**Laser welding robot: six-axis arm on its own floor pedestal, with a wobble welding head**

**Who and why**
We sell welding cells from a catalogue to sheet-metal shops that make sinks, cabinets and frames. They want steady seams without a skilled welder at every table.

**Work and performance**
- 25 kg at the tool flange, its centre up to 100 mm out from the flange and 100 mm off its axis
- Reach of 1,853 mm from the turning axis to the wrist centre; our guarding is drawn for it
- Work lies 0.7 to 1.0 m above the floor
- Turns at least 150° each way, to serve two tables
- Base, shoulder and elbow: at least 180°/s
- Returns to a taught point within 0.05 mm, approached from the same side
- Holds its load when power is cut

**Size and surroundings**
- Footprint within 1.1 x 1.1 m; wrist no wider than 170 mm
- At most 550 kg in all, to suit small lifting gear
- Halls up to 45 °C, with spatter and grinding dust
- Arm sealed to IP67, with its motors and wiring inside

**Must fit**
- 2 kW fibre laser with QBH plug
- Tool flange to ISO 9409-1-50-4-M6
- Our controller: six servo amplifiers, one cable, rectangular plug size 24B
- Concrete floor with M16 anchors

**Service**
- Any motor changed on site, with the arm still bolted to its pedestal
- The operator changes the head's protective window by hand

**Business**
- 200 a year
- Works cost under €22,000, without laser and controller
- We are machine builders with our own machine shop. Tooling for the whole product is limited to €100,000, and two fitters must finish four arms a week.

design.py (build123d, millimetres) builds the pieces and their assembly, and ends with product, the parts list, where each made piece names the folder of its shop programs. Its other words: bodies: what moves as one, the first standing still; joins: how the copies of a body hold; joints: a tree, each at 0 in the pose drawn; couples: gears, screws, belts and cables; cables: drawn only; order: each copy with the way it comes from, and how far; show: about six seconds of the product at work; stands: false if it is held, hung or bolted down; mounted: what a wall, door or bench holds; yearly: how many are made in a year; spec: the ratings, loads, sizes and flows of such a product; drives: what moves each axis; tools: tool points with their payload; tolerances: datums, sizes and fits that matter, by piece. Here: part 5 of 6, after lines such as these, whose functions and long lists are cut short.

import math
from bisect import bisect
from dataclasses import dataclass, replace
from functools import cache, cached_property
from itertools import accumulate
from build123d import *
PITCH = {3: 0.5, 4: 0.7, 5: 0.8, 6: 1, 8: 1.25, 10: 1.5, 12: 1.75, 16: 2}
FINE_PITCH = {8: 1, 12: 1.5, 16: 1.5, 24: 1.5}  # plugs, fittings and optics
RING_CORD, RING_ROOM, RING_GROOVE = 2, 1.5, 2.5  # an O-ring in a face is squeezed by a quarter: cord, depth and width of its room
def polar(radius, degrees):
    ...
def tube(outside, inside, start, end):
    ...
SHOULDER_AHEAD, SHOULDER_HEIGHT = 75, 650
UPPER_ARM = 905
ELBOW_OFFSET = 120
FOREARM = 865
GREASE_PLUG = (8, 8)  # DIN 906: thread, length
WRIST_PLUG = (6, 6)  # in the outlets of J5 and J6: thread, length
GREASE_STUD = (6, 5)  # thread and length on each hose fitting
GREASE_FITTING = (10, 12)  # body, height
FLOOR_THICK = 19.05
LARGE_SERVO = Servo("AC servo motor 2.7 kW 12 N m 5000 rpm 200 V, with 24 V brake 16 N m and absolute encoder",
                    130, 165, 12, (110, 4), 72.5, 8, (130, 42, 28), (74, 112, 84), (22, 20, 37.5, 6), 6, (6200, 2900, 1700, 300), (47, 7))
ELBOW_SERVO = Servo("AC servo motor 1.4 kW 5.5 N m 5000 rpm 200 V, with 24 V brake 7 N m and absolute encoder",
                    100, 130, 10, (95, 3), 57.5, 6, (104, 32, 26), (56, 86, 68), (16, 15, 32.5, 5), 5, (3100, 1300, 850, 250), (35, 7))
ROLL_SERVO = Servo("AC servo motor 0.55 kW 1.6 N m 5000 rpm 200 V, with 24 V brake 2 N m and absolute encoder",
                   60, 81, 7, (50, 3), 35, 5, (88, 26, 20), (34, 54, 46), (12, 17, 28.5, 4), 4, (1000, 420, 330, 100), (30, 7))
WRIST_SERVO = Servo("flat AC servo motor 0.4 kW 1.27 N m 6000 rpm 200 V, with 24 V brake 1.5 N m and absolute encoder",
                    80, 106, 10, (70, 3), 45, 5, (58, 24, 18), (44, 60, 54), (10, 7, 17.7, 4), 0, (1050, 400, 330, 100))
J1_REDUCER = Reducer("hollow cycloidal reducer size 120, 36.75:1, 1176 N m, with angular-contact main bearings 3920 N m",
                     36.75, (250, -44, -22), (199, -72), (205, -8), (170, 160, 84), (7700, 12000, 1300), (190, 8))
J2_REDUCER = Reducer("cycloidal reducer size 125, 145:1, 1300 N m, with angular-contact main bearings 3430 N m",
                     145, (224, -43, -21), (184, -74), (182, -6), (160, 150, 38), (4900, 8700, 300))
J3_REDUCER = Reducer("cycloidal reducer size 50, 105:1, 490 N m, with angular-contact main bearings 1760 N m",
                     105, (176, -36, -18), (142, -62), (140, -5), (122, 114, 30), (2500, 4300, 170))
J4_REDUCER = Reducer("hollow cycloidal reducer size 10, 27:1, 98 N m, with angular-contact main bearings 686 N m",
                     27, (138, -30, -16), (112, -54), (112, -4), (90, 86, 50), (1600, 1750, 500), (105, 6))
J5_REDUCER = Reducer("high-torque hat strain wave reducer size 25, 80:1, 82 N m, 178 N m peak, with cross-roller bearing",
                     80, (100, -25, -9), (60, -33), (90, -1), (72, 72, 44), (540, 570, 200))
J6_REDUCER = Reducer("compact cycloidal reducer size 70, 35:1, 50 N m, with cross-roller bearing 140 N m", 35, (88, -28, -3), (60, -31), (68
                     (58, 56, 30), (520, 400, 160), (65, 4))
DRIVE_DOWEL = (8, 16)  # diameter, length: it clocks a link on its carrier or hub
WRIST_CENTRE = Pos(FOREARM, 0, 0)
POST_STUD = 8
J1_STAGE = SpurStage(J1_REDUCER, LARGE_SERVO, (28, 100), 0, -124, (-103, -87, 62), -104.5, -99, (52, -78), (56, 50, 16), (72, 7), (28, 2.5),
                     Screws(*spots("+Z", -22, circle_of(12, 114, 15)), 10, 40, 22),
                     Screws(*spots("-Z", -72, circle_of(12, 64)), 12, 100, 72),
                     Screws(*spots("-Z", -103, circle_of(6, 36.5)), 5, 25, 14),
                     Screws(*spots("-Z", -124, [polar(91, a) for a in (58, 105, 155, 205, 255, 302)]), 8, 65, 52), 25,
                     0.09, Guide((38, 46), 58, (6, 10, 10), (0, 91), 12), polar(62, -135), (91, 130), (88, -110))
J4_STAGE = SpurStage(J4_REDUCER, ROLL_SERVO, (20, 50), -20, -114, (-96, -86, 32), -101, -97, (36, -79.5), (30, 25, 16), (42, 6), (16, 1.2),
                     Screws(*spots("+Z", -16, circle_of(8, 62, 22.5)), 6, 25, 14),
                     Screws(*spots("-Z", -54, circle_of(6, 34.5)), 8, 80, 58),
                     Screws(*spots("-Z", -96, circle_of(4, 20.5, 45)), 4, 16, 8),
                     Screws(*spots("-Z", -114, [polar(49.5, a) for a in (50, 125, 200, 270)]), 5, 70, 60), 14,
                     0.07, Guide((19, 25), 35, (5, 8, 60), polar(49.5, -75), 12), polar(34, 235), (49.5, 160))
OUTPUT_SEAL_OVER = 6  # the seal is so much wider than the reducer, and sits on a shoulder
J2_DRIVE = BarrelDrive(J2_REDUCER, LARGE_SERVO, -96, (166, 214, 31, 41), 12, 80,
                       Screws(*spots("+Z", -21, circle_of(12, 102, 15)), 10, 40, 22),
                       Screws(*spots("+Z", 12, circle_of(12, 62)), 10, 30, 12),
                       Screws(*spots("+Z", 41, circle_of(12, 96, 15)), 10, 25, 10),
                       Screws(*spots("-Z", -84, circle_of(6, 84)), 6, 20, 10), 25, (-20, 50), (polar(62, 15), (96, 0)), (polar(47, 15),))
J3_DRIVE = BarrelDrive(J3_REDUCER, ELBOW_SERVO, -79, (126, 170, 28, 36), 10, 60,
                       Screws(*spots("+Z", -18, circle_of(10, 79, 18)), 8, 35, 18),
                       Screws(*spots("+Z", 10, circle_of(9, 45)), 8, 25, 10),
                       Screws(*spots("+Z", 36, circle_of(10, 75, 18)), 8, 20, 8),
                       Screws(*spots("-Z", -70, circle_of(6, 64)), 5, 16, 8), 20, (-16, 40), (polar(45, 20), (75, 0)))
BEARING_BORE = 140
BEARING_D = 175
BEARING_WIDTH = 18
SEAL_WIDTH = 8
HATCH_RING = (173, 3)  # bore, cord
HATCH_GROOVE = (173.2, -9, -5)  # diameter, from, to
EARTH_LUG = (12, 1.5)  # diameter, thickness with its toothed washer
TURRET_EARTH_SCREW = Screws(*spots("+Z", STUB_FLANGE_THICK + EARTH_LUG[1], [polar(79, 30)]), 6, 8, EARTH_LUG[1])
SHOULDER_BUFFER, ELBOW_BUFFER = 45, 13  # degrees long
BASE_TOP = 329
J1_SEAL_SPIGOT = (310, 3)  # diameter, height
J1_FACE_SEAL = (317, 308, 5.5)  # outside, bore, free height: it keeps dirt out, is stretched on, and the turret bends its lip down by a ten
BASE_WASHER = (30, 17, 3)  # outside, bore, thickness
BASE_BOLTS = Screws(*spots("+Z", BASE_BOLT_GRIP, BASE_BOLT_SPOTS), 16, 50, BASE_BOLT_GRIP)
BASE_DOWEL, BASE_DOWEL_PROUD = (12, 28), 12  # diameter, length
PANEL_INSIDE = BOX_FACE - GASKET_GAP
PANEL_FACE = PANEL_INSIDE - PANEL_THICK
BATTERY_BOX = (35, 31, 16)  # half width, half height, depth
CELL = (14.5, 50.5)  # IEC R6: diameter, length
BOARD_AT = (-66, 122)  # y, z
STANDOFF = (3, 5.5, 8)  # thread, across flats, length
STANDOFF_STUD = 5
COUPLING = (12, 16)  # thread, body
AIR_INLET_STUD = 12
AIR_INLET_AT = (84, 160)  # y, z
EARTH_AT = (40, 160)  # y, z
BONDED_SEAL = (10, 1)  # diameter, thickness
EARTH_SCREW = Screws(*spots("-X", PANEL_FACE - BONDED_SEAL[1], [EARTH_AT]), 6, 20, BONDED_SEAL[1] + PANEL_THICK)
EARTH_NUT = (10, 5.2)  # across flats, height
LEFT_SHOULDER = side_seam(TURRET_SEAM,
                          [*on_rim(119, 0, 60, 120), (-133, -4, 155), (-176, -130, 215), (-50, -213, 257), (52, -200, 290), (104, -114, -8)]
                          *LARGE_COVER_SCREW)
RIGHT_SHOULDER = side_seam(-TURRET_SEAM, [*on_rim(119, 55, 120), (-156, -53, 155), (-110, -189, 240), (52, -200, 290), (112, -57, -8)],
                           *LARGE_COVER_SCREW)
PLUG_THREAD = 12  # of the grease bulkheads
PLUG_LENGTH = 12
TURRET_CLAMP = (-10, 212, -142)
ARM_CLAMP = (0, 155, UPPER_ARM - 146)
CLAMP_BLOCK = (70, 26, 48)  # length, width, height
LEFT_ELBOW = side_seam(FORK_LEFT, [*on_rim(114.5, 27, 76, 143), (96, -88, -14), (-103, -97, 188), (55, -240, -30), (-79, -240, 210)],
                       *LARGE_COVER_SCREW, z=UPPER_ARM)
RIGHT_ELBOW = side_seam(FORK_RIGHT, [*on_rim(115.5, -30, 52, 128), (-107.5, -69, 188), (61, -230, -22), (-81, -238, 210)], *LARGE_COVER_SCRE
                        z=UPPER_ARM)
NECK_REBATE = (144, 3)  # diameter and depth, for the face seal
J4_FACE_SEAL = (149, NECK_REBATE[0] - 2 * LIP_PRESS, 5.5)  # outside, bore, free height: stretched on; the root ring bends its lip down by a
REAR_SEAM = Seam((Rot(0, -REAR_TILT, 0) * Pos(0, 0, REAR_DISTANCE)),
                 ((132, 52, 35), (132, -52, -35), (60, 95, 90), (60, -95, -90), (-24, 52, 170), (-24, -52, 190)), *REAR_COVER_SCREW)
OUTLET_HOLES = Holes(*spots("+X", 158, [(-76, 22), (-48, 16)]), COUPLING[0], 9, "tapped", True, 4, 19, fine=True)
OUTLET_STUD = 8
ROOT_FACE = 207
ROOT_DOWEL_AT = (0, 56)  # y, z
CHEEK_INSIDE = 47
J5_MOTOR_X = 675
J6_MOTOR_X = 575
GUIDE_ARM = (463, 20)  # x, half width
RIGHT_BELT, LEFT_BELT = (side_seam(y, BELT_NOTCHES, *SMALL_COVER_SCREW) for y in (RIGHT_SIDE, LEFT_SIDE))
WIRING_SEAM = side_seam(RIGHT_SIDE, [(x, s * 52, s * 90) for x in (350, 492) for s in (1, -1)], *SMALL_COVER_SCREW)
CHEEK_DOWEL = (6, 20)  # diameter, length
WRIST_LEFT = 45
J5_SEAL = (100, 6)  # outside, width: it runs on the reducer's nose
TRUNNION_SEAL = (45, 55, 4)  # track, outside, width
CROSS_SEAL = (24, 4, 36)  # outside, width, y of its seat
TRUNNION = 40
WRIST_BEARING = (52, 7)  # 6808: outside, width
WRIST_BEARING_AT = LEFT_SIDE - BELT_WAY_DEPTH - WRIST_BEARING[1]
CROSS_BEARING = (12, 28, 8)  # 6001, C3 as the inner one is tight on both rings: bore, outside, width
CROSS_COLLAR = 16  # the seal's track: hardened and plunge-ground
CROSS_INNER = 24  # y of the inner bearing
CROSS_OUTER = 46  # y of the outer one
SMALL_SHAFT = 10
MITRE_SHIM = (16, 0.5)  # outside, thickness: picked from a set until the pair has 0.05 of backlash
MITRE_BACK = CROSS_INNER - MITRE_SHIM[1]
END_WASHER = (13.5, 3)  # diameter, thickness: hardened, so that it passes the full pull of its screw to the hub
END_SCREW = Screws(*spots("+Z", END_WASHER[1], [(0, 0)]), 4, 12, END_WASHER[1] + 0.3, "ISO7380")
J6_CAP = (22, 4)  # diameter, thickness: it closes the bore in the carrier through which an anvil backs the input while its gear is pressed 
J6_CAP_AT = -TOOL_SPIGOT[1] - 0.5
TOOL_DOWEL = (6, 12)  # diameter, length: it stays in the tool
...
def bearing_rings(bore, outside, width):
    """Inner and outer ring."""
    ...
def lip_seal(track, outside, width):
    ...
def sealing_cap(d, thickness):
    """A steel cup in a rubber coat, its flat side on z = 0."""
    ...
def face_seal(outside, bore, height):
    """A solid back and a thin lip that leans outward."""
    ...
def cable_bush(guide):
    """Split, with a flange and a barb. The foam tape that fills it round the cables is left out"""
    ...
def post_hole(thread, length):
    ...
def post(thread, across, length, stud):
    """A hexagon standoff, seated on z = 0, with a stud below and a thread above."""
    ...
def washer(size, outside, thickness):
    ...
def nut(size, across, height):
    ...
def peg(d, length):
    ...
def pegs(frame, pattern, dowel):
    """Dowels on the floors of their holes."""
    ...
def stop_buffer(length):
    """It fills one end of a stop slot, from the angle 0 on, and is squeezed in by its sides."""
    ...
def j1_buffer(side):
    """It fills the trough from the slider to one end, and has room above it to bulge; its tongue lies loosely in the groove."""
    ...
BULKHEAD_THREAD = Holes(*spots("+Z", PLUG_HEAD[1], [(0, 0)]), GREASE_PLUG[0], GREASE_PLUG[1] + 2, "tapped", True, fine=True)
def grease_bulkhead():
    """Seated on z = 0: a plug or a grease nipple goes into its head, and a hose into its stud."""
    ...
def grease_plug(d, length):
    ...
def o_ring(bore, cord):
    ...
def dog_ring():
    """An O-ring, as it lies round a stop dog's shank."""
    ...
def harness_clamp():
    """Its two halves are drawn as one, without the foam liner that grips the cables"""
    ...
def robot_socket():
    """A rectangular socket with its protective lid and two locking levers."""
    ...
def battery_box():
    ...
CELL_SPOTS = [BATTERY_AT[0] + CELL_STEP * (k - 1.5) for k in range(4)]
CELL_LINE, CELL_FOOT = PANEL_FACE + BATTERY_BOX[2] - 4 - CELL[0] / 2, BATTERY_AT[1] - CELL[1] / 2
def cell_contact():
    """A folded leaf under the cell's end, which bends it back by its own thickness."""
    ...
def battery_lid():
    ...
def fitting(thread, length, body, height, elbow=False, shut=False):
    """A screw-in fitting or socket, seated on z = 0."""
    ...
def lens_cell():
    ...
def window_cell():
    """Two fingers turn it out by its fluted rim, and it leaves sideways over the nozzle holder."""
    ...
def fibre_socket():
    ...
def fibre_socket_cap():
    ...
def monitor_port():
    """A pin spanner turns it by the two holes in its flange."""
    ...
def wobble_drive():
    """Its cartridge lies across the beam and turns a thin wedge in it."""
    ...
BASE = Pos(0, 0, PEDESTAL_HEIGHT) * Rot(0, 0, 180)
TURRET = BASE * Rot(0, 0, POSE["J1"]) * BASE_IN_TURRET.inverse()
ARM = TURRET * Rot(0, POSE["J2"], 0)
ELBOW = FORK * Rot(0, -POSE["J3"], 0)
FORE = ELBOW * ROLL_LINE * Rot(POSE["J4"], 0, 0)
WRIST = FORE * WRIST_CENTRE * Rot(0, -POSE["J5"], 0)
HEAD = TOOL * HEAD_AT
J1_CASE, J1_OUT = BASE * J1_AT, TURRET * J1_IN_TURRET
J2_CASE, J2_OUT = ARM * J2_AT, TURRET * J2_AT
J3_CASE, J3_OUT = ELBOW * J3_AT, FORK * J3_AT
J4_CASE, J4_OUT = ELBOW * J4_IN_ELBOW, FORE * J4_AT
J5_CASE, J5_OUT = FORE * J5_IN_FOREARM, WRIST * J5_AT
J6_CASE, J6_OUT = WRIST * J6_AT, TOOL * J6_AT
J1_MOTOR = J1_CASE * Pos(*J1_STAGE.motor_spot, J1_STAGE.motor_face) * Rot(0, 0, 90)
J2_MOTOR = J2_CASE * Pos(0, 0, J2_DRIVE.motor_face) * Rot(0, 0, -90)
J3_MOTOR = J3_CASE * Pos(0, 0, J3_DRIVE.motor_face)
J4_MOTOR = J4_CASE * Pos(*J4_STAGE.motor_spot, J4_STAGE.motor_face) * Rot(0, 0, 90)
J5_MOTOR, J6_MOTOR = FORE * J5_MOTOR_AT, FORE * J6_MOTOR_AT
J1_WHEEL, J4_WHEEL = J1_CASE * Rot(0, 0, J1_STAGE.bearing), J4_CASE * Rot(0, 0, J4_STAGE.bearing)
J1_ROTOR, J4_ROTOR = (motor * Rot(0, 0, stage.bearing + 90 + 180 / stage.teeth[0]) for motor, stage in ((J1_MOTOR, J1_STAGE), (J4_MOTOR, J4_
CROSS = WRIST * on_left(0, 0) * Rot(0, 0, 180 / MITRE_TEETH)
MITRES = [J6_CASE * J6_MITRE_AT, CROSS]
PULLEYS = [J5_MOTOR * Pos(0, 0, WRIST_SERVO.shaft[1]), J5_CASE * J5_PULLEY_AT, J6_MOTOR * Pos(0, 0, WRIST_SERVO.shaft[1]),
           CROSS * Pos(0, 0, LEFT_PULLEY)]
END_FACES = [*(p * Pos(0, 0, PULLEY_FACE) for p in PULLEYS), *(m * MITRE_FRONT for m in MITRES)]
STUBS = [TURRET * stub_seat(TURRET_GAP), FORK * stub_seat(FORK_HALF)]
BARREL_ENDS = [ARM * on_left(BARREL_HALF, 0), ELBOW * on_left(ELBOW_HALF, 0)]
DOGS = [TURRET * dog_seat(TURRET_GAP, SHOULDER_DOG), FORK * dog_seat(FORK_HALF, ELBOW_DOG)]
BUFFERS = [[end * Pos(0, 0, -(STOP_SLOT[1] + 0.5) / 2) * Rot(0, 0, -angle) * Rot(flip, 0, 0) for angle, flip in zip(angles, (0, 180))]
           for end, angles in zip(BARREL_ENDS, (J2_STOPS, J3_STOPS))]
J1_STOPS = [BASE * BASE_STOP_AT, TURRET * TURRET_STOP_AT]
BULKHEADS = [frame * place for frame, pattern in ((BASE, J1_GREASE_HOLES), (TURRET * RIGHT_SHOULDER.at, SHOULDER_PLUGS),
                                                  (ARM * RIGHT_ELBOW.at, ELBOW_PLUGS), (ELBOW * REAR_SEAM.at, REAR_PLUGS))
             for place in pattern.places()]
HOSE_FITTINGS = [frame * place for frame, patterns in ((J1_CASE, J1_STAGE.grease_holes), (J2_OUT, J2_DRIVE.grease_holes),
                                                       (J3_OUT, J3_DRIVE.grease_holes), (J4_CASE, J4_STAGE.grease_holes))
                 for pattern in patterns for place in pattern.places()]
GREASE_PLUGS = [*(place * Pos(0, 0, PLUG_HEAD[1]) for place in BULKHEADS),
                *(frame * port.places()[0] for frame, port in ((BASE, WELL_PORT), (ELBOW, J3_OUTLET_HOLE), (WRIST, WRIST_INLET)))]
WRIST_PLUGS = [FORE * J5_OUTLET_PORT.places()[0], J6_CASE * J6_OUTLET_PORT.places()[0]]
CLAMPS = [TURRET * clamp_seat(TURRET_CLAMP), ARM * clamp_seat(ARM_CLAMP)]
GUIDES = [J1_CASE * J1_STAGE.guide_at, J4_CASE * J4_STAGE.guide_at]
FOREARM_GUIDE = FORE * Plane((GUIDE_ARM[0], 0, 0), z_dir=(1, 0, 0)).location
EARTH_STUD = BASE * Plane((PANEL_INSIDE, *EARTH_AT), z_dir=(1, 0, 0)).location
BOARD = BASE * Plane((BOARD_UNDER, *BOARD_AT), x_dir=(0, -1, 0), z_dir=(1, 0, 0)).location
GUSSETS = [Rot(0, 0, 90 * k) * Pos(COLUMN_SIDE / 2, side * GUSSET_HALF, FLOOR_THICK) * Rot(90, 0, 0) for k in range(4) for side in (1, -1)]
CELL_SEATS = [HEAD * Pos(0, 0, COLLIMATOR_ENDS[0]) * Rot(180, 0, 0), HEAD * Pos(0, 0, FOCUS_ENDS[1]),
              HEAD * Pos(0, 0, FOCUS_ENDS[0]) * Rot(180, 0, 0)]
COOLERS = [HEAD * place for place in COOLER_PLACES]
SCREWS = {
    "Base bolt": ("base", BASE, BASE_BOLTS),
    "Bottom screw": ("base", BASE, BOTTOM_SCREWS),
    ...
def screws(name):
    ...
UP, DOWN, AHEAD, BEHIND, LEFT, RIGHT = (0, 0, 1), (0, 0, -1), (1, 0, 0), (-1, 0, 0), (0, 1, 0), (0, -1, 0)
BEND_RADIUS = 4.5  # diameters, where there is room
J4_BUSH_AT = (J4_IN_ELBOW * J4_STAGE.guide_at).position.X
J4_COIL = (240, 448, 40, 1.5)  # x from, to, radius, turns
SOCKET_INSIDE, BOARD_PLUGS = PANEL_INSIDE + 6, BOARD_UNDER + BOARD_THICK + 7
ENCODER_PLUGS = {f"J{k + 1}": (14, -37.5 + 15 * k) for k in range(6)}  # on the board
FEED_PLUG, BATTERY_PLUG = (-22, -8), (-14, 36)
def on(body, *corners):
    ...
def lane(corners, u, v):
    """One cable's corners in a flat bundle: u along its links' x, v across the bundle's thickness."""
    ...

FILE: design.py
def cable(d, finish, corners):
    """Straight runs between the corners, each of which is rounded."""
    places = [p for _, p in corners]
    ways = [(b - a).normalized() for a, b in zip(places, places[1:])]
    needs = [0, *(math.tan(math.radians(a.get_angle(b)) / 2) for a, b in zip(ways, ways[1:])), 0]
    room = [(b - a).length / max(m + n, 1e-6) for a, b, m, n in zip(places, places[1:], needs, needs[1:])]
    through = [(corners[0][0], places[0], ways[0])]
    for k, (body, here) in enumerate(corners[1:-1], 1):
        radius = min(max(BEND_RADIUS * d, 30), 0.97 * room[k - 1], 0.97 * room[k])
        run, inward = radius * needs[k], ways[k] - ways[k - 1]
        if run > 2:
            through += [(body, here - ways[k - 1] * run, ways[k - 1]),
                        (body, here + inward.normalized() * (math.hypot(radius, run) - radius), (ways[k - 1] + ways[k]).normalized()),
                        (body, here + ways[k] * run, ways[k])]
        else:
            through.append((body, here, ways[k]))
    through.append((corners[-1][0], places[-1], ways[-1]))
    return {"d": d, "finish": finish, "through": [[body, [round(v, 2) for v in p], [round(v, 4) for v in along]] for body, p, along in through]}


CHEEK_LANE = ARM_CLAMP[1] + CLAMP_BLOCK[2] / 2
OVER_LANE = CHEEK_LANE + 14  # the J3 motor's leads cross over the others
# The bundle's middle line, from the foot of the J1 tube to the elbow's stub shaft
TRUNK = [*on("base", (0, 0, 150), (0, 0, 225)),
         *on("turret", (-SHOULDER_AHEAD, 0, -250), (-12, 140, -250), (TURRET_CLAMP[0], 236, -186), (TURRET_CLAMP[0], 236, -38)),
         *on("upper arm", (0, 180, 12), (0, 66, 106), (-10, 30, 300), (12, 50, 535), (0, CHEEK_LANE, 724), (0, CHEEK_LANE, 800),
             (0, CHEEK_LANE, UPPER_ARM))]
TO_SHOULDER = TRUNK[:5] + on("turret", (TURRET_CLAMP[0], 236, -112), (TURRET_CLAMP[0], 236, 0))


def service_loop(y, z, u, v):
    """Past the J1 motor and round the front of the base to the foot of the J1 tube: the slack lets the connector plate be drawn 150 back."""
    return on("base", (-70, y, z), (abs(y) + 5, y, z), (abs(y) + 5, -v, z), (u, -v, z))


def from_board(plug):
    return BOARD_PLUGS, BOARD_AT[0] - plug[0], BOARD_AT[1] - plug[1]


def power(y, z, u, v, trunk=TRUNK):
    return [*on("base", (SOCKET_INSIDE, y, z), (-140, y, z)), *service_loop(y + 18, z, u, v), *lane(trunk, u, v)]


def signal(axis, u, v, trunk=TRUNK):
    _, y, z = plug = from_board(ENCODER_PLUGS[axis])
    return [*on("base", plug), *service_loop(y, z, u, v), *lane(trunk, u, v)]


def grease_hose(body, k, *corners):
    """From a gear room's fitting to its bulkhead, with slack to lift the cover."""
    start, end = HOSE_FITTINGS[k] * Pos(0, 0, GREASE_FITTING[1]), BULKHEADS[k] * Pos(0, 0, -PLUG_LENGTH)
    ahead = lambda place, by: (body, (place * Pos(0, 0, by)).position)
    return cable(6, "#e6e2d3 plastic", [ahead(start, 0), ahead(start, 30), *on(body, *corners), ahead(end, -24), ahead(end, 0)])


def into_elbow(bearing, radius, to):
    """Through the ring between the J3 encoder and the stub shaft."""
    x, z = polar(radius, bearing)
    return on("elbow", (x, CHEEK_LANE, z), (x, to, z))


def round_the_motor(body, entry, *turn):
    """In through the stub shaft at y = entry, and loosely round the motor's tail to its plug, which takes up the joint's twist.
    Corners as (radius, bearing, y)."""
    places = [(*turn[0][:2], entry), *turn]
    return on(body, *((polar(radius, bearing)[0], y, polar(radius, bearing)[1]) for radius, bearing, y in places))


def slack_coil(y, z):
    """One cable's corners in the loose coil that takes up the twist of J4."""
    start, end, radius, turns = J4_COIL
    count = round(8 * turns)
    middle = [Vector(start + (end - start) * k / count, *polar(radius * min(k, count - k, 2) / 2, 45 * k)) for k in range(count + 1)]
    along = [Vector(AHEAD), *((b - a).normalized() for a, b in zip(middle, middle[2:])), Vector(AHEAD)]
    offset = Vector(0, y, z)
    return [tuple(p + offset - (t + Vector(AHEAD)) * (offset.dot(t) / (1 + t.X))) for p, t in zip(middle, along)]


def down_the_forearm(y, z):
    return [*on("elbow", (-52 - y, y, ELBOW_OFFSET - 14 + z), (7, y, ELBOW_OFFSET + z), (J4_BUSH_AT, y, ELBOW_OFFSET + z)),
            *on("forearm", *slack_coil(y, z), (GUIDE_ARM[0] + 25, y, z))]


POWER, ENCODER, HOSE, EARTH = "#e8761a plastic", "#2f7d43 plastic", "#2a62c9 plastic", "#9bc53d plastic"
EARTH_STUD_END = EARTH_SCREW.points[0].X + EARTH_SCREW.length
CABLES = [
    cable(11, POWER, on("base", (SOCKET_INSIDE, 72, 67), (-120, 72, 67), (-40, 72, 48), (60, 72, 48), (60, -61, 59), (-84, -61, 59))),
    cable(11, POWER, [*power(86, 88, 3, 12, TO_SHOULDER),
                      *round_the_motor("upper arm", 216, (53, 170, 104), (72, 240, 104), (70, 286, 96), (72, 330, 80), (64, 348, 76))]),
    cable(9, POWER, [*power(86, 76, -11.5, 2.5), *on("upper arm", (-30, OVER_LANE, 848)),
                     *round_the_motor("elbow", OVER_LANE, (54, 72, 88), (62, 5, 88), (56, -48, 88), (56, -97, 88), (56, -145, 88), (49, -172, 85))]),
    cable(7, POWER, [*power(75, 90, -3, 2.5), *into_elbow(126, 52, 88), *on("elbow", (-60, 38, 92), (-56, 38, 162), (-6, 49, 166), (-6, 49, 133))]),
    cable(7, POWER, [*power(75, 81, 4.5, 2.5), *into_elbow(117, 52, 96), *on("elbow", (-42, 58, 62)), *down_the_forearm(4, 4),
                     *on("forearm", (520, 16, 46), (713, 20, 46), (708, 27, 7))]),
    cable(7, POWER, [*power(86, 66, 12, 2.5), *into_elbow(108, 52, 96), *on("elbow", (-34, 58, 66)), *down_the_forearm(-4, 4),
                     *on("forearm", (515, -23, 0), (539, -23, 0))]),
    cable(5, ENCODER, on("base", from_board(ENCODER_PLUGS["J1"]), (-150, -80, 159.5), (-40, -120, 140), (50, -110, 50), (40, -46, 24),
                         (-90, -46, 24))),
    cable(5, ENCODER, [*signal("J2", -5.5, 11, TO_SHOULDER),
                       *round_the_motor("upper arm", 216, (52, 208, 118), (56, 256, 118), (52, 295, 116), (52, 335, 111), (47, 353, 111))]),
    cable(5, ENCODER, [*signal("J3", -13.5, -5), *on("upper arm", (-20, OVER_LANE + 9, 826)),
                       *round_the_motor("elbow", OVER_LANE + 9, (54, 52, 112), (62, 0, 112), (60, -50, 112), (60, -100, 110), (58, -145, 108),
                                        (40, -172, 108))]),
    cable(5, ENCODER, [*signal("J4", 4, -5), *into_elbow(135, 53, 52), *on("elbow", (-72, 49, 92), (-65, 49, 130), (-35, 49, 130))]),
    cable(5, ENCODER, [*signal("J5", 9.5, -5), *into_elbow(100, 52, 96), *on("elbow", (-34, 54, 58)), *down_the_forearm(4, -4),
                       *on("forearm", (520, 16, -46), (690, 20, -46), (708, 46, -26), (707, 49, -6))]),
    cable(5, ENCODER, [*signal("J6", 15, -5), *into_elbow(93, 52, 96), *on("elbow", (-22, 58, 62)), *down_the_forearm(-4, -4),
                       *on("forearm", (506, -10, -8), (527, -44, 0), (540, -44, 0))]),
    cable(6, "black rubber", [*power(68, 85, -7.5, -5), *into_elbow(157, 52, 92),
                              *on("elbow", (-78, 40, 0), (-40, 10, -76), (60, -10, -72), (112, -14, 8), (122, -48, 16), (150, -48, 16))]),
    cable(6, HOSE, [*on("base", (PANEL_FACE + AIR_INLET_STUD, *AIR_INLET_AT)), *service_loop(*AIR_INLET_AT, -1.5, -5),
                    *lane(TRUNK, -1.5, -5), *into_elbow(146, 52, 92),
                    *on("elbow", (-84, 40, -10), (-44, 4, -84), (64, -16, -80), (112, -24, 20), (120, -76, 22), (150, -76, 22))]),
    cable(7, "grey plastic", on("base", (SOCKET_INSIDE, 22, 84), (-164, 22, 84), (-164, *from_board(FEED_PLUG)[1:]), from_board(FEED_PLUG))),
    cable(3, "#c0281e plastic", on("base", (PANEL_FACE + BATTERY_BOX[2], -24, 200), (-176, -24, 200), (-176, *from_board(BATTERY_PLUG)[1:]),
                                   from_board(BATTERY_PLUG))),
    cable(4, EARTH, on("base", (SOCKET_INSIDE, EARTH_AT[0], 90), (-183, EARTH_AT[0], 90), (-183, EARTH_AT[0], 134),
                       (PANEL_INSIDE + 3.5, EARTH_AT[0], EARTH_AT[1] - 5))),
    cable(4, EARTH, [*on("base", (EARTH_STUD_END, *EARTH_AT), (-178, *EARTH_AT), (-174, 74, 146)), *service_loop(74, 146, 12, 10),
                     *lane(TO_SHOULDER, 12, 10), *on("turret", (40, 224, -72), (66, 212, -45))]),
    grease_hose("base", 0, (100, 70, 173), (40, 130, 173), (-130, 100, 185)),
    grease_hose("base", 1, (40, -130, 173), (-130, -100, 185)),
    grease_hose("turret", 2, (55, -250, -25), (55, -246, -95)),
    grease_hose("turret", 3, (-70, -246, 30), (-100, -244, -50)),
    grease_hose("upper arm", 4, (-40, -180, UPPER_ARM - 50), (30, -184, UPPER_ARM - 80), (75, -176, UPPER_ARM - 10)),
    grease_hose("elbow", 5, (-10, -50, 110)),
    grease_hose("elbow", 6, (20, -45, 155), (-30, -60, 125)),
]

if __name__ == "__main__":
    gusset, side_cover, belt_gasket = make_gusset(), make_belt_cover(), make_belt_gasket()
    motor_plate, cooling_plate, mitre, clamp = make_motor_plate(), make_cooling_plate(), mitre_gear(), harness_clamp()
    stop_dog, dog_seal, wrist_plug = make_stop_dog(), dog_ring(), grease_plug(*WRIST_PLUG)
    driven_pulley, motor_pulley = timing_pulley(flanged=True), timing_pulley(flanged=False)
    support_inner, support_outer = bearing_rings(BEARING_BORE, BEARING_D, BEARING_WIDTH)
    cross_inner, cross_outer = bearing_rings(*CROSS_BEARING)
    wrist_inner, wrist_outer = bearing_rings(TRUNNION, *WRIST_BEARING)
    support_seal, cooler_ring, hose_elbow = lip_seal(BEARING_BORE, BEARING_D, SEAL_WIDTH), o_ring(*COOLER_RING), fitting(*ELBOW_STUD, 10, 16,
                                                                                                                         elbow=True)
    cheek_dowel, cell = peg(*CHEEK_DOWEL), turned_piece([(0, 0), (CELL[0], 0), CELL, (0, CELL[1])])
    long_buffer, short_buffer = stop_buffer(SHOULDER_BUFFER), stop_buffer(ELBOW_BUFFER)
    bulkhead, plug, hose_fitting = grease_bulkhead(), grease_plug(*GREASE_PLUG), fitting(*GREASE_STUD, *GREASE_FITTING)
    standoff, end_washer = post(*STANDOFF, STANDOFF_STUD), washer(END_SCREW.size, *END_WASHER)
    base_washer = turned_piece(tube(*BASE_WASHER[:2], 0, BASE_WASHER[2]))
    shim = turned_piece(tube(MITRE_SHIM[0], SMALL_SHAFT + 0.1, 0, MITRE_SHIM[1]))
    earth_lug, wrist_bush = washer(EARTH_SCREW.size, *EARTH_LUG), cable_bush(J4_STAGE.guide)

    assembly = Compound(children=[
        Pos() * make_floor_plate(),  # Floor plate-1
        Pos(0, 0, FLOOR_THICK) * make_column(),  # Column-1
        BASE * make_top_plate(),  # Top plate-1
        *[place * gusset for place in GUSSETS],  # Gusset
        BASE * make_base(),  # Base-1
        BASE * make_bottom_plate(),  # Bottom plate-1
        BASE * make_bottom_gasket(),  # Bottom gasket-1
        BASE * make_connector_plate(),  # Connector plate-1
        BASE * make_connector_gasket(),  # Connector gasket-1
        BASE * robot_socket(),  # Robot socket-1
        BASE * battery_box(),  # Battery box-1
        BASE * battery_lid(),  # Battery lid-1
        *[BASE * Pos(CELL_LINE, y, CELL_FOOT) * cell for y in CELL_SPOTS],  # Backup cell
        *[BASE * Pos(CELL_LINE, y, CELL_FOOT) * cell_contact() for y in CELL_SPOTS],  # Contact spring
        *[BASE * place * standoff for place in STANDOFF_HOLES.places()],  # Board standoff
        BOARD * make_backup_board(),  # Backup board-1
        BASE * AIR_INLET_HOLE.places()[0] * fitting(COUPLING[0], AIR_INLET_STUD, COUPLING[1], 16),  # Air inlet-1
        EARTH_STUD * Pos(0, 0, -EARTH_SCREW.grip) * washer(EARTH_SCREW.size, *BONDED_SEAL),  # Earth screw seal-1
        EARTH_STUD * earth_lug,  # Earth lug-1
        STUBS[0] * Pos(TURRET_EARTH_SCREW.lowered(EARTH_LUG[1])[0]) * earth_lug,  # Earth lug-2
        EARTH_STUD * Pos(0, 0, EARTH_LUG[1]) * nut(EARTH_SCREW.size, *EARTH_NUT),  # Earth nut-1
        *pegs(BASE, TOP_HOLES[1], BASE_DOWEL),  # Base dowel
        *[BASE * place * base_washer for place in BASE_BOLT_HOLES.places()],  # Base washer
        J1_STOPS[0] * make_j1_stop_slider(),  # J1 stop slider-1
        J1_STOPS[1] * make_j1_stop_block(),  # J1 stop block-1
        J1_STOPS[0] * j1_buffer(1),  # Left J1 buffer-1
        J1_STOPS[0] * j1_buffer(-1),  # Right J1 buffer-1
        *pegs(J1_OUT, J1_DOWEL_HOLE, DRIVE_DOWEL),  # J1 dowel
        *[*pegs(J2_OUT, J2_DRIVE.carrier_dowel, DRIVE_DOWEL), *pegs(J3_OUT, J3_DRIVE.carrier_dowel, DRIVE_DOWEL)],  # Carrier dowel
        *[*pegs(J2_OUT, J2_DRIVE.cheek_dowel, DRIVE_DOWEL), *pegs(J3_OUT, J3_DRIVE.cheek_dowel, DRIVE_DOWEL)],  # Hub dowel
        BASE * Pos(0, 0, BASE_TOP - J1_SEAL_SPIGOT[1]) * face_seal(*J1_FACE_SEAL),  # J1 face seal-1
        J1_CASE * Pos(0, 0, J1_REDUCER.nose[1]) * Rot(180, 0, 0) * lip_seal(J1_REDUCER.carrier[0], *J1_REDUCER.seal),  # J1 output seal-1
        J1_MOTOR * servo_stator(LARGE_SERVO),  # J1 motor stator-1
        J1_ROTOR * servo_rotor(LARGE_SERVO),  # J1 motor rotor-1
        J1_MOTOR * servo_brake(LARGE_SERVO),  # J1 brake-1
        J1_MOTOR * servo_encoder(LARGE_SERVO),  # J1 encoder-1
        servo_seal(J1_MOTOR, LARGE_SERVO),  # J1 motor seal-1
        servo_ring(J1_MOTOR, LARGE_SERVO),  # J1 motor O-ring-1
        J1_CASE * reducer_case(J1_REDUCER),  # J1 reducer case-1
        J1_OUT * reducer_carrier(J1_REDUCER),  # J1 reducer output-1
        J1_WHEEL * hollow_input(J1_STAGE),  # J1 reducer input-1
        J1_WHEEL * make_j1_centre_wheel(),  # J1 centre wheel-1
        J1_ROTOR * make_j1_pinion(),  # J1 pinion-1
        J1_ROTOR * Pos(0, 0, LARGE_SERVO.shaft[2] + 0.5) * washer(LARGE_SERVO.shaft[3], *J1_STAGE.washer),  # J1 pinion washer-1
        J1_CASE * make_j1_gear_case(),  # J1 gear case-1
        J1_OUT * make_j1_cable_tube(),  # J1 cable tube-1
        J1_CASE * Pos(0, 0, J1_STAGE.motor_face) * lip_seal(J1_STAGE.tube[0], *J1_STAGE.seal),  # J1 tube seal-1
        J2_MOTOR * servo_stator(LARGE_SERVO),  # J2 motor stator-1
        J2_MOTOR * servo_rotor(LARGE_SERVO),  # J2 motor rotor-1
        J2_MOTOR * servo_brake(LARGE_SERVO),  # J2 brake-1
        J2_MOTOR * servo_encoder(LARGE_SERVO),  # J2 encoder-1
        servo_seal(J2_MOTOR, LARGE_SERVO),  # J2 motor seal-1
        servo_ring(J2_MOTOR, LARGE_SERVO),  # J2 motor O-ring-1

        J2_CASE * reducer_case(J2_REDUCER),  # J2 reducer case-1
        J2_OUT * reducer_carrier(J2_REDUCER),  # J2 reducer output-1
        J2_CASE * Rot(0, 0, -90) * input_gear(J2_DRIVE),  # J2 reducer input-1
        J2_CASE * make_j2_motor_flange(),  # J2 motor flange-1
        J2_OUT * make_j2_drive_hub(),  # J2 drive hub-1
        J2_CASE * Rot(180, 0, 0) * lip_seal(J2_REDUCER.carrier[0], J2_REDUCER.flange[0] + OUTPUT_SEAL_OVER, -J2_REDUCER.nose[1]),  # J2 output seal-1
        J3_MOTOR * servo_stator(ELBOW_SERVO),  # J3 motor stator-1
        J3_MOTOR * servo_rotor(ELBOW_SERVO),  # J3 motor rotor-1
        J3_MOTOR * servo_brake(ELBOW_SERVO),  # J3 brake-1
        J3_MOTOR * servo_encoder(ELBOW_SERVO),  # J3 encoder-1
        servo_seal(J3_MOTOR, ELBOW_SERVO),  # J3 motor seal-1
        servo_ring(J3_MOTOR, ELBOW_SERVO),  # J3 motor O-ring-1
        J3_CASE * reducer_case(J3_REDUCER),  # J3 reducer case-1
        J3_OUT * reducer_carrier(J3_REDUCER),  # J3 reducer output-1
        J3_CASE * input_gear(J3_DRIVE),  # J3 reducer input-1
        J3_CASE * make_j3_motor_flange(),  # J3 motor flange-1
        J3_OUT * make_j3_drive_hub(),  # J3 drive hub-1
        J3_CASE * Rot(180, 0, 0) * lip_seal(J3_REDUCER.carrier[0], J3_REDUCER.flange[0] + OUTPUT_SEAL_OVER, -J3_REDUCER.nose[1]),  # J3 output seal-1
        J4_MOTOR * servo_stator(ROLL_SERVO),  # J4 motor stator-1
        J4_ROTOR * servo_rotor(ROLL_SERVO),  # J4 motor rotor-1
        J4_MOTOR * servo_brake(ROLL_SERVO),  # J4 brake-1
        J4_MOTOR * servo_encoder(ROLL_SERVO),  # J4 encoder-1
        servo_seal(J4_MOTOR, ROLL_SERVO),  # J4 motor seal-1
        servo_ring(J4_MOTOR, ROLL_SERVO),  # J4 motor O-ring-1
        J4_CASE * reducer_case(J4_REDUCER),  # J4 reducer case-1
        J4_OUT * reducer_carrier(J4_REDUCER),  # J4 reducer output-1
        J4_WHEEL * hollow_input(J4_STAGE),  # J4 reducer input-1
        J4_WHEEL * make_j4_centre_wheel(),  # J4 centre wheel-1
        J4_ROTOR * make_j4_pinion(),  # J4 pinion-1
        J4_ROTOR * Pos(0, 0, ROLL_SERVO.shaft[2] + 0.5) * washer(ROLL_SERVO.shaft[3], *J4_STAGE.washer),  # J4 pinion washer-1
        J4_CASE * make_j4_gear_case(),  # J4 gear case-1
        J4_OUT * make_j4_cable_tube(),  # J4 cable tube-1
        J4_CASE * Pos(0, 0, J4_STAGE.motor_face) * lip_seal(J4_STAGE.tube[0], *J4_STAGE.seal),  # J4 tube seal-1
        J4_CASE * Pos(0, 0, J4_REDUCER.nose[1]) * Rot(180, 0, 0) * lip_seal(J4_REDUCER.carrier[0], *J4_REDUCER.seal),  # J4 output seal-1
        J5_MOTOR * servo_stator(WRIST_SERVO),  # J5 motor stator-1
        J5_MOTOR * servo_rotor(WRIST_SERVO),  # J5 motor rotor-1
        J5_MOTOR * servo_brake(WRIST_SERVO),  # J5 brake-1
        J5_MOTOR * servo_encoder(WRIST_SERVO),  # J5 encoder-1
        J5_CASE * reducer_case(J5_REDUCER),  # J5 reducer case-1
        J5_OUT * reducer_carrier(J5_REDUCER),  # J5 reducer output-1
        J5_CASE * wrist_input(J5_REDUCER, J5_PULLEY_AT, J5_INPUT_HOLE),  # J5 reducer input-1
        J6_MOTOR * servo_stator(WRIST_SERVO),  # J6 motor stator-1
        J6_MOTOR * servo_rotor(WRIST_SERVO),  # J6 motor rotor-1
        J6_MOTOR * servo_brake(WRIST_SERVO),  # J6 brake-1
        J6_MOTOR * servo_encoder(WRIST_SERVO),  # J6 encoder-1
        J6_CASE * reducer_case(J6_REDUCER),  # J6 reducer case-1
        J6_OUT * reducer_carrier(J6_REDUCER),  # J6 reducer output-1
        J6_CASE * wrist_input(J6_REDUCER, J6_MITRE_AT, J6_INPUT_HOLE),  # J6 reducer input-1
        J6_CASE * Pos(0, 0, J6_REDUCER.nose[1]) * Rot(180, 0, 0) * lip_seal(J6_REDUCER.carrier[0], *J6_REDUCER.seal),  # J6 output seal-1
        J6_OUT * Pos(0, 0, J6_CAP_AT) * sealing_cap(*J6_CAP),  # J6 sealing cap-1
        J5_OUT * Pos(0, 0, -J5_SEAL[1]) * lip_seal(J5_REDUCER.nose[0], *J5_SEAL),  # J5 output seal-1
        FORE * WRIST_CENTRE * on_left(CHEEK_INSIDE - 0.5, 0) * lip_seal(*TRUNNION_SEAL),  # Trunnion seal-1
        WRIST * on_left(CROSS_SEAL[2] + CROSS_SEAL[1], 0) * Rot(180, 0, 0) * lip_seal(CROSS_COLLAR, *CROSS_SEAL[:2]),  # Cross shaft seal-1
        TURRET * make_turret(),  # Turret-1
        ARM * make_upper_arm(),  # Upper arm-1
        ELBOW * make_elbow_housing(),  # Elbow housing-1
        FORE * make_forearm(),  # Forearm-1
        J4_OUT * make_forearm_root_ring(),  # Forearm root ring-1
        FORE * Plane((ROOT_FACE, *ROOT_DOWEL_AT), z_dir=(1, 0, 0)).location * cheek_dowel,  # Root dowel-1
        FORE * make_wrist_cheek(),  # Wrist cheek-1
        WRIST * make_wrist_housing(),  # Wrist housing-1
        WRIST * on_left(WRIST_LEFT, 0) * make_trunnion_sleeve(),  # Trunnion sleeve-1
        CROSS * make_cross_shaft(),  # Cross shaft-1
        J6_OUT * make_tool_flange(),  # Tool flange-1
        TURRET * LEFT_SHOULDER.at * make_left_shoulder_cover(),  # Left shoulder cover-1
        TURRET * LEFT_SHOULDER.at * make_left_shoulder_gasket(),  # Left shoulder gasket-1
        TURRET * RIGHT_SHOULDER.at * make_right_shoulder_cover(),  # Right shoulder cover-1
        TURRET * RIGHT_SHOULDER.at * make_right_shoulder_gasket(),  # Right shoulder gasket-1
        ARM * LEFT_ELBOW.at * make_left_elbow_cover(),  # Left elbow cover-1
        ARM * LEFT_ELBOW.at * make_left_elbow_gasket(),  # Left elbow gasket-1
        ARM * RIGHT_ELBOW.at * make_right_elbow_cover(),  # Right elbow cover-1
        ARM * RIGHT_ELBOW.at * make_right_elbow_gasket(),  # Right elbow gasket-1
        ELBOW * REAR_SEAM.at * make_elbow_rear_cover(),  # Elbow rear cover-1
        ELBOW * REAR_SEAM.at * make_elbow_rear_gasket(),  # Elbow rear gasket-1
        FORE * WIRING_SEAM.at * make_wiring_cover(),  # Wiring cover-1
        FORE * WIRING_SEAM.at * make_wiring_gasket(),  # Wiring gasket-1
        *[FORE * seam.at * side_cover for seam in (RIGHT_BELT, LEFT_BELT)],  # Belt cover
        *[FORE * seam.at * belt_gasket for seam in (RIGHT_BELT, LEFT_BELT)],  # Belt gasket
        *[place * bulkhead for place in BULKHEADS],  # Grease bulkhead
        *[place * plug for place in GREASE_PLUGS],  # Grease plug
        *[place * wrist_plug for place in WRIST_PLUGS],  # Wrist outlet plug
        *[place * hose_fitting for place in HOSE_FITTINGS],  # Grease fitting
        STUBS[0] * make_shoulder_stub_shaft(),  # Shoulder stub shaft-1
        STUBS[0] * Pos(0, 0, sum(HATCH_GROOVE[1:]) / 2) * o_ring(*HATCH_RING),  # Shoulder stub O-ring-1
        STUBS[1] * make_stub_shaft(),  # Stub shaft-1
        *[end * Pos(0, 0, -SEAL_WIDTH - 1 - BEARING_WIDTH) * support_inner for end in BARREL_ENDS],  # Support bearing inner ring
        *[end * Pos(0, 0, -SEAL_WIDTH - 1 - BEARING_WIDTH) * support_outer for end in BARREL_ENDS],  # Support bearing outer ring
        *[end * Rot(180, 0, 0) * support_seal for end in BARREL_ENDS],  # Support seal
        *[place * stop_dog for place in DOGS],  # Stop dog
        *[place * Pos(0, 0, -RING_ROOM / 2) * dog_seal for place in DOGS],  # Stop dog O-ring
        *[place * long_buffer for place in BUFFERS[0]],  # Long stop buffer
        *[place * short_buffer for place in BUFFERS[1]],  # Stop buffer
        *[place * clamp for place in CLAMPS],  # Harness clamp
        *[J1_CASE * place * post(*J1_STAGE.guide.post, POST_STUD) for place in J1_STAGE.post_holes.places()],  # J1 harness post
        *[J4_CASE * place * post(*J4_STAGE.guide.post, POST_STUD) for place in J4_STAGE.post_holes.places()],  # J4 harness post
        GUIDES[0] * make_j1_harness_plate(),  # J1 harness plate-1
        GUIDES[1] * make_j4_harness_plate(),  # J4 harness plate-1
        FORE * make_harness_bracket(),  # Harness bracket-1
        GUIDES[0] * cable_bush(J1_STAGE.guide),  # J1 cable bush-1
        *[place * wrist_bush for place in (GUIDES[1], FOREARM_GUIDE)],  # J4 cable bush
        J4_CASE * Pos(0, 0, J4_REDUCER.flange[1] - NECK_REBATE[1]) * face_seal(*J4_FACE_SEAL),  # J4 face seal-1
        ELBOW * OUTLET_HOLES.places()[0] * fitting(COUPLING[0], OUTLET_STUD, COUPLING[1], 4),  # Air outlet-1
        ELBOW * OUTLET_HOLES.places()[1] * fitting(COUPLING[0], OUTLET_STUD, COUPLING[1], 5, shut=True),  # Signal socket-1
        *[FORE * Plane(p, z_dir=(0, 1, 0)).location * cheek_dowel for p in FOREARM_DOWEL_HOLES.lowered(CHEEK_DOWEL[1] / 2)],  # Cheek dowel
        *[place * motor_plate for place in (J5_MOTOR, J6_MOTOR)],  # Motor plate
        *[place * motor_pulley for place in PULLEYS[::2]],  # Motor pulley
        *[place * driven_pulley for place in PULLEYS[1::2]],  # Timing pulley
        PULLEYS[0] * Rot(0, 0, 180) * timing_belt(FOREARM - J5_MOTOR_X),  # J5 belt-1
        PULLEYS[2] * timing_belt(FOREARM - J6_MOTOR_X),  # J6 belt-1
        *[place * mitre for place in MITRES],  # Mitre gear
        *[place * Pos(0, 0, MITRE_BACK) * shim for place in MITRES],  # Mitre shim
        *[place * end_washer for place in END_FACES],  # End washer
        *[CROSS * Pos(0, 0, y) * cross_inner for y in (CROSS_INNER, CROSS_OUTER)],  # Cross bearing inner ring
        *[CROSS * Pos(0, 0, y) * cross_outer for y in (CROSS_INNER, CROSS_OUTER)],  # Cross bearing outer ring
        WRIST * on_left(WRIST_BEARING_AT, 0) * wrist_inner,  # Wrist bearing inner ring-1
        WRIST * on_left(WRIST_BEARING_AT, 0) * wrist_outer,  # Wrist bearing outer ring-1
        *pegs(J6_OUT, FLANGE_DOWEL_HOLE, FLANGE_DOWEL),  # Flange dowel
        *pegs(HEAD, BRACKET_HOLES[3], TOOL_DOWEL),  # Tool dowel
        *pegs(HEAD, BRACKET_HOLES[2], HEAD_DOWEL),  # Head dowel
        *pegs(HEAD, FOCUS_HOLES[5], HOLDER_DOWEL),  # Holder dowel
        HEAD * make_head_bracket(),  # Head bracket-1
        HEAD * make_head_body(),  # Head body-1
        HEAD * make_collimator_housing(),  # Collimator housing-1
        HEAD * make_focus_housing(),  # Focus housing-1
        HEAD * make_nozzle_holder(),  # Nozzle holder-1
        HEAD * LID_PLACE * make_side_lid(),  # Side lid-1
        *[place * cooling_plate for place in COOLERS],  # Cooling plate
        *[place * Pos(0, 0, 0.4 * COOLER_RING[1]) * cooler_ring for place in COOLERS],  # Cooling plate O-ring
        *[at * place * Rot(0, 0, 180) * hose_elbow for at in COOLERS for place in COOLER_PORTS.places()],  # Water elbow
        HEAD * JET_HOLES[0].places()[0] * Plane((0, 0, 0), x_dir=(0, 1, 0), z_dir=(0, 0, 1)).location * hose_elbow,  # Air elbow-1
        HEAD * Pos(0, 0, HOLDER_PLATE[0]) * make_nozzle(),  # Nozzle-1
        HEAD * Pos(*GAS_TUBE_AT, GAS_TUBE_TOP) * make_gas_tube(),  # Gas tube-1
        CELL_SEATS[0] * lens_cell(),  # Collimating lens-1
        CELL_SEATS[1] * lens_cell(),  # Focusing lens-1
        CELL_SEATS[2] * window_cell(),  # Protective window-1
        HEAD * Pos(0, 0, COLLIMATOR[1]) * fibre_socket(),  # Fibre socket-1
        HEAD * Pos(0, 0, COLLIMATOR[1]) * fibre_socket_cap(),  # Fibre socket cap-1
        HEAD * HEAD_HOLES[-1].places()[0] * monitor_port(),  # Monitor port-1
        HEAD * wobble_drive(),  # Wobble drive-1
        *screws("Base bolt"),  # Base bolt
        *screws("Bottom screw"),  # Bottom screw
        *screws("Connector plate screw"),  # Connector plate screw
        *screws("Socket screw"),  # Socket screw
        *screws("Battery lid screw"),  # Battery lid screw
        *screws("Board screw"),  # Board screw
        *screws("Earth screw"),  # Earth screw
        *screws("J1 case screw"),  # J1 case screw
        *screws("J1 gear case screw"),  # J1 gear case screw
        *screws("J1 motor screw"),  # J1 motor screw
        *screws("J1 harness plate screw"),  # J1 harness plate screw
        *screws("J1 pinion screw, thread lock"),  # J1 pinion screw, thread lock
        *screws("J1 wheel screw"),  # J1 wheel screw
        *screws("J1 carrier screw"),  # J1 carrier screw
        *screws("Turret stop screw"),  # Turret stop screw
        *screws("J2 dog screw"),  # J2 dog screw
        *screws("J2 carrier screw"),  # J2 carrier screw
        *screws("J2 hub screw"),  # J2 hub screw
        *screws("J2 stub screw"),  # J2 stub screw
        *screws("Turret earth screw"),  # Turret earth screw
        *screws("Turret clamp screw"),  # Turret clamp screw
        *screws("Left shoulder cover screw"),  # Left shoulder cover screw
        *screws("Right shoulder cover screw"),  # Right shoulder cover screw
        *screws("J2 case screw"),  # J2 case screw
        *screws("J2 flange screw"),  # J2 flange screw
        *screws("J2 motor screw"),  # J2 motor screw
        *screws("J2 draw bolt"),  # J2 draw bolt
        *screws("J3 carrier screw"),  # J3 carrier screw
        *screws("J3 hub screw"),  # J3 hub screw
        *screws("J3 stub screw"),  # J3 stub screw
        *screws("J3 dog screw"),  # J3 dog screw
        *screws("Arm clamp screw"),  # Arm clamp screw
        *screws("Left elbow cover screw"),  # Left elbow cover screw
        *screws("Right elbow cover screw"),  # Right elbow cover screw
        *screws("J3 case screw"),  # J3 case screw
        *screws("J3 flange screw"),  # J3 flange screw
        *screws("J3 motor screw"),  # J3 motor screw
        *screws("J3 draw bolt"),  # J3 draw bolt
        *screws("J4 case screw"),  # J4 case screw
        *screws("J4 gear case screw"),  # J4 gear case screw
        *screws("J4 motor screw"),  # J4 motor screw
        *screws("J4 harness plate screw"),  # J4 harness plate screw
        *screws("J4 pinion screw, thread lock"),  # J4 pinion screw, thread lock
        *screws("J4 wheel screw"),  # J4 wheel screw
        *screws("Rear cover screw"),  # Rear cover screw
        *screws("J4 carrier screw"),  # J4 carrier screw
        *screws("Cheek screw"),  # Cheek screw
        *screws("J5 case screw"),  # J5 case screw
        *screws("J5 plate screw"),  # J5 plate screw
        *screws("J6 plate screw"),  # J6 plate screw
        *screws("J5 motor screw"),  # J5 motor screw
        *screws("J6 motor screw"),  # J6 motor screw
        *screws("Right belt cover screw"),  # Right belt cover screw
        *screws("Left belt cover screw"),  # Left belt cover screw
        *screws("Harness bracket screw"),  # Harness bracket screw
        *screws("Wiring cover screw"),  # Wiring cover screw
        *screws("J5 motor pulley screw"),  # J5 motor pulley screw
        *screws("J5 input pulley screw"),  # J5 input pulley screw
        *screws("J6 motor pulley screw"),  # J6 motor pulley screw
        *screws("Cross shaft pulley screw"),  # Cross shaft pulley screw
        *screws("J6 input gear screw"),  # J6 input gear screw
        *screws("Cross shaft gear screw"),  # Cross shaft gear screw
        *screws("J5 output screw"),  # J5 output screw
        *screws("J6 case screw"),  # J6 case screw
        *screws("Tool flange screw"),  # Tool flange screw
        *screws("Bracket screw"),  # Bracket screw
        *screws("Head screw"),  # Head screw
        *screws("Collimator screw"),  # Collimator screw
        *screws("Focus housing screw"),  # Focus housing screw
        *screws("Lens block screw"),  # Lens block screw
        *screws("Window block screw"),  # Window block screw
        *screws("Front lens block screw"),  # Front lens block screw
        *screws("Nozzle holder screw"),  # Nozzle holder screw
        *screws("Gas tube screw"),  # Gas tube screw
        *screws("Wobble drive screw"),  # Wobble drive screw
        *screws("Side lid screw"),  # Side lid screw
        *screws("Purge port screw"),  # Purge port screw
        *screws("Upper cooling plate screw"),  # Upper cooling plate screw
        *screws("Lower cooling plate screw"),  # Lower cooling plate screw
    ])

# ---------------------------------------------------------------- the product

YELLOW, BLACK = "#ffc20e paint", "#14181d paint"
MADE = {
    ("mild steel S235", BLACK): ["Floor plate", "Column", "Top plate", "Gusset", "Bottom plate"],
    ("aluminium A356", BLACK): ["Base"],
    ("aluminium A356", "aluminium"): ["J1 gear case", "J4 gear case"],
    ("aluminium 5052-H32", BLACK): ["Connector plate"],
    ("aluminium 5052-H32", "aluminium"): ["J1 harness plate", "J4 harness plate"],
    ("aluminium A356", YELLOW): ["Turret", "Left shoulder cover", "Right shoulder cover", "Upper arm", "Left elbow cover", "Right elbow cover",
                                 "Elbow housing", "Elbow rear cover",
                                 "Forearm", "Wiring cover", "Belt cover", "Wrist housing"],
    ("aluminium 6061-T6", YELLOW): ["Forearm root ring", "Wrist cheek"],
    ("rubber NBR", "black rubber"): ["Bottom gasket", "Connector gasket", "Left shoulder gasket", "Right shoulder gasket", "Left elbow gasket",
                                     "Right elbow gasket", "Elbow rear gasket", "Wiring gasket", "Belt gasket"],
    ("aluminium 6061-T6", "aluminium"): ["J2 motor flange", "J3 motor flange", "Motor plate", "Harness bracket", "Head bracket", "Head body",
                                         "Collimator housing", "Focus housing",
                                         "Cooling plate", "Side lid", "Nozzle holder"],
    ("case-hardening steel 16MnCr5", "steel"): ["J1 pinion", "J4 pinion", "J1 centre wheel", "J4 centre wheel"],
    ("steel C45", "blackened steel"): ["J1 cable tube", "J4 cable tube", "J2 drive hub", "J3 drive hub", "Stub shaft", "Shoulder stub shaft"],
    ("alloy steel 42CrMo4", "blackened steel"): ["Cross shaft", "Tool flange"],
    ("copper", "nickel"): ["Nozzle"],
    ("stainless steel 304", "stainless steel"): ["Gas tube"],
    ("FR4", "green"): ["Backup board"],
    ("steel C45", "zinc steel"): ["J1 stop block", "J1 stop slider", "Stop dog"],
    ("bearing steel 100Cr6", "steel"): ["Trunnion sleeve"],
}
THREADS = {
    "Nozzle": [{"male": True, "d": NOZZLE_THREAD, "pitch": FINE_PITCH[NOZZLE_THREAD], "from": (0, 0, 2.5), "to": (0, 0, HOLDER_THICK)}],
    "Nozzle holder": HOLDER_HOLES[1].threads(),
}
SERVOS = {"J1": LARGE_SERVO, "J2": LARGE_SERVO, "J3": ELBOW_SERVO, "J4": ROLL_SERVO, "J5": WRIST_SERVO, "J6": WRIST_SERVO}
REDUCERS = {"J1": J1_REDUCER, "J2": J2_REDUCER, "J3": J3_REDUCER, "J4": J4_REDUCER, "J5": J5_REDUCER, "J6": J6_REDUCER}
INPUT_HOLES = {"J1": [hollow_input_holes(J1_STAGE)], "J4": [hollow_input_holes(J4_STAGE)], "J5": [J5_INPUT_HOLE], "J6": [J6_INPUT_HOLE]}


def bought(name, material, finish, grams, tapped=(), male=None, fine=False):
    threads = [t for pattern in tapped if pattern.kind == "tapped" for t in pattern.threads()]
    if male:
        threads.append({"male": True, "d": male[0], "pitch": (FINE_PITCH if fine else PITCH)[male[0]], "from": (0, 0, 0), "to": (0, 0, -male[1])})
    return {"bought": name, "material": material, "finish": finish, "grams": grams, **({"threads": threads} if threads else {})}


def drive_pieces(axis):
    servo, reducer = SERVOS[axis], REDUCERS[axis]
    return {f"{axis} motor stator": bought(servo.name, "steel", "#2b2d30 paint", servo.grams[0], [stator_holes(servo)]),
            f"{axis} motor rotor": bought(servo.name, "steel", "steel", servo.grams[1], [shaft_end_thread(servo)]),
            f"{axis} brake": bought(servo.name, "steel", "#55595e paint", servo.grams[2]),
            f"{axis} encoder": bought(servo.name, "PBT-GF30", "#c0281e plastic", servo.grams[3]),
            f"{axis} reducer case": bought(reducer.name, "steel", "blackened steel", reducer.grams[0], CASE_HOLES[reducer]),
            f"{axis} reducer output": bought(reducer.name, "steel", "steel", reducer.grams[1], CARRIER_HOLES[reducer]),
            f"{axis} reducer input": bought(reducer.name, "steel", "steel", reducer.grams[2], INPUT_HOLES.get(axis, ()))}


def hexagon_post(thread, across, length, stud, grams):
    return bought(f"hexagon standoff M{thread} x {length}, male and female, {across:g} across flats", "steel", "zinc steel", grams,
                  [post_hole(thread, length)], (thread, stud))


def seal(size, grams):
    return bought(size, "rubber NBR", "black rubber", grams)


BOUGHT = {
    **{name: piece for axis in SERVOS for name, piece in drive_pieces(axis).items()},
    **{name: {"bought": f"{p.standard} M{p.size}x{p.length:g}", "finish": "blackened steel"} for name, (_, _, p) in SCREWS.items()},
    "Robot socket": bought("modular rectangular socket size 24B, 9 pins 40 A, 12 pins 16 A, 50 signal pins and earth, keyed, with gasket and lid",
                           "aluminium A380", "#26292d paint", 560),
    "Battery box": bought("sealed panel battery box 4 x AA, 6 V, with lid", "ABS", "black plastic", 45),
    "Contact spring": {**bought("sealed panel battery box 4 x AA, 6 V, with lid", "spring steel", "nickel", 0.3), "flexible": True},
    "Battery lid": bought("lid of the panel battery box", "ABS", "black plastic", 30),
    "Backup cell": {"bought": "CELL AA"},
    "Board standoff": hexagon_post(*STANDOFF, STANDOFF_STUD, 1.5),
    "J1 harness post": hexagon_post(*J1_STAGE.guide.post, POST_STUD, 9),
    "J4 harness post": hexagon_post(*J4_STAGE.guide.post, POST_STUD, 25),
    "Earth nut": {"bought": f"ISO4032 M{EARTH_SCREW.size}"},
    "Earth screw seal": bought("bonded sealing washer M6", "steel", "zinc steel", 0.5),
    "Earth lug": bought("crimp ring lug M6 with toothed washer", "copper", "tin", 1),

    "Air inlet": bought("bulkhead air coupling M12 x 1.5 with captive seal, push-in for 6 mm hose", "brass", "nickel", 24,
                        male=(COUPLING[0], AIR_INLET_STUD), fine=True),
    "Air outlet": bought("flush air coupling M12 x 1.5 with captive seal, push-in for 6 mm hose", "brass", "nickel", 14,
                         male=(COUPLING[0], OUTLET_STUD), fine=True),
    "Signal socket": bought("panel socket M12 x 1.5 with captive seal, 12 pins, 24 V, keyed", "brass", "black plastic", 14,
                            male=(COUPLING[0], OUTLET_STUD), fine=True),
    "Grease bulkhead": bought("grease bulkhead M12 x 1.5 with captive seal, tapped M8 x 1, push-in for 6 mm hose", "steel", YELLOW, 11,
                              [BULKHEAD_THREAD], (PLUG_THREAD, PLUG_LENGTH), fine=True),
    "Grease plug": bought("taper screw plug DIN 906 M8 x 1, with thread sealant", "steel", "zinc steel", 2.5, male=GREASE_PLUG, fine=True),
    "Wrist outlet plug": bought("screw plug M6 x 6 with hexagon socket, with thread sealant", "steel", "blackened steel", 1, male=WRIST_PLUG),
    "Grease fitting": bought("straight push-in fitting M6 with captive seal for 6 mm grease hose", "brass", "nickel", 7, male=GREASE_STUD),
    "Base washer": {"bought": f"ISO7089 M{BASE_BOLTS.size}", "finish": "blackened steel"},
    **{name: {"bought": "ISO2338 {}x{}".format(*dowel)} for name, dowel in (
        ("Base dowel", BASE_DOWEL), ("J1 dowel", DRIVE_DOWEL), ("Carrier dowel", DRIVE_DOWEL), ("Hub dowel", DRIVE_DOWEL),
        ("Cheek dowel", CHEEK_DOWEL), ("Root dowel", CHEEK_DOWEL), ("Flange dowel", FLANGE_DOWEL), ("Tool dowel", TOOL_DOWEL),
        ("Head dowel", HEAD_DOWEL), ("Holder dowel", HOLDER_DOWEL))},
    **{f"{side} J1 buffer": bought(f"cast polyurethane buffer bar 26.5 x 21, 157 long, with tongue, {side.lower()} hand, 95 Shore A, made to size",
                                   "TPU", "#d8c9a0 plastic", 105) for side in ("Left", "Right")},
    "Long stop buffer": bought("polyurethane buffer bar 20 x 24.5, 82 long, 95 Shore A, made to size", "TPU", "#d8c9a0 plastic", 48),
    "Stop buffer": bought("polyurethane buffer bar 20 x 24.5, 24 long, 95 Shore A, made to size", "TPU", "#d8c9a0 plastic", 14),
    "J1 face seal": seal("NBR face seal with lip 308 x 317 x 5.5, made to size", 22),
    "J1 output seal": seal("NBR shaft seal 170 x 190 x 8, with dust lip", 70),
    "J4 face seal": seal("NBR face seal with lip 143.2 x 149 x 5.5, made to size", 7),
    **{f"{axis} motor seal": seal("NBR shaft seal {} x {} x {}".format(servo.journal, *servo.seal), round(servo.seal[0] ** 2 / 130))
       for axis, servo in SERVOS.items() if servo.seal},
    **{f"{axis} motor O-ring": {"bought": "ORING {}x{}".format(*servo.ring)} for axis, servo in SERVOS.items() if servo.seal},
    "Shoulder stub O-ring": {"bought": "ORING {}x{}".format(*HATCH_RING)},
    "Stop dog O-ring": seal("NBR O-ring 34 x 2", 0.4),
    "J1 tube seal": seal("NBR shaft seal 56 x 72 x 7", 18),
    "J4 tube seal": seal("NBR shaft seal 30 x 42 x 6", 7),
    "J2 output seal": seal("steel-cased NBR shaft seal 160 x 230 x 6, made to size", 260),
    "J3 output seal": seal("steel-cased NBR shaft seal 122 x 182 x 5, made to size", 160),
    "J4 output seal": seal("NBR shaft seal 90 x 105 x 6, with dust lip", 20),
    "J5 output seal": seal("NBR shaft seal 90 x 100 x 6, with dust lip", 14),
    "J6 output seal": seal("NBR shaft seal 58 x 65 x 4, with dust lip", 4),
    "J6 sealing cap": seal("NBR-coated sealing cap {} x {}".format(*J6_CAP), 2),
    "Trunnion seal": seal("NBR shaft seal 45 x 55 x 4, with dust lip", 5),
    "Cross shaft seal": seal("NBR shaft seal 16 x 24 x 4", 2),
    "Support seal": seal("NBR shaft seal 140 x 175 x 8, made to size", 85),
    "Support bearing inner ring": bought("deep groove ball bearing 6828-2RS C3, 140 x 175 x 18", "bearing steel 100Cr6", "steel", 430),
    "Support bearing outer ring": bought("deep groove ball bearing 6828-2RS C3, 140 x 175 x 18", "bearing steel 100Cr6", "steel", 500),
    "Wrist bearing inner ring": bought("deep groove ball bearing 6808-2RS, 40 x 52 x 7", "bearing steel 100Cr6", "steel", 15),
    "Wrist bearing outer ring": bought("deep groove ball bearing 6808-2RS, 40 x 52 x 7", "bearing steel 100Cr6", "steel", 18),
    "Cross bearing inner ring": bought("deep groove ball bearing 6001-2RS C3, 12 x 28 x 8", "bearing steel 100Cr6", "steel", 8),
    "Cross bearing outer ring": bought("deep groove ball bearing 6001-2RS C3, 12 x 28 x 8", "bearing steel 100Cr6", "steel", 14),
    "J1 pinion washer": bought("shaft end washer 6.4 x 28 x 2.5", "steel", "blackened steel", 11),
    "J4 pinion washer": bought("shaft end washer 4.4 x 16 x 1.2", "steel", "blackened steel", 2),
    "End washer": bought("hardened shaft end washer 4.4 x 13.5 x 3", "steel", "blackened steel", 3),
    "Timing pulley": bought("flanged timing pulley HTD 5M, 24 teeth, for a 9 mm belt", "aluminium", "aluminium", 32),
    "Motor pulley": bought("timing pulley HTD 5M, 24 teeth, for a 9 mm belt, without flanges", "aluminium", "aluminium", 27),
    "J5 belt": bought("toothed belt HTD 500-5M-9, 5 mm pitch", "rubber CR", "black rubber", 17),
    "J6 belt": bought("toothed belt HTD 700-5M-9, 5 mm pitch", "rubber CR", "black rubber", 24),
    "Mitre gear": bought("hardened and lapped mitre gear, module 1.5, 20 teeth, low-backlash pair", "steel", "steel", 38),
    "Mitre shim": bought("shim DIN 988, 10 x 16 x 0.5", "steel", "steel", 0.5),
    "Harness clamp": bought("split harness clamp with foam liner, 38 mm", "PP", "#2f6b3a plastic", 50),
    "J1 cable bush": seal("split NBR cable bush 38 x 46", 9),
    "J4 cable bush": seal("split NBR cable bush 19 x 25", 4),
    "Cooling plate O-ring": {"bought": "ORING {}x{}".format(*COOLER_RING)},
    "Water elbow": bought("push-in elbow M6 with captive seal for 6 mm water hose", "PBT-GF30", "black plastic", 6, male=ELBOW_STUD),
    "Air elbow": bought("push-in elbow M6 with captive seal for 6 mm air hose", "PBT-GF30", "black plastic", 6, male=ELBOW_STUD),
    "Collimating lens": bought(f"fused silica collimating lens f {FOCAL_LENGTHS[0]} in a cell M24 x 1.5", "glass", "clear", 12,
                               male=(CELL_THREAD, LENS_CELL), fine=True),
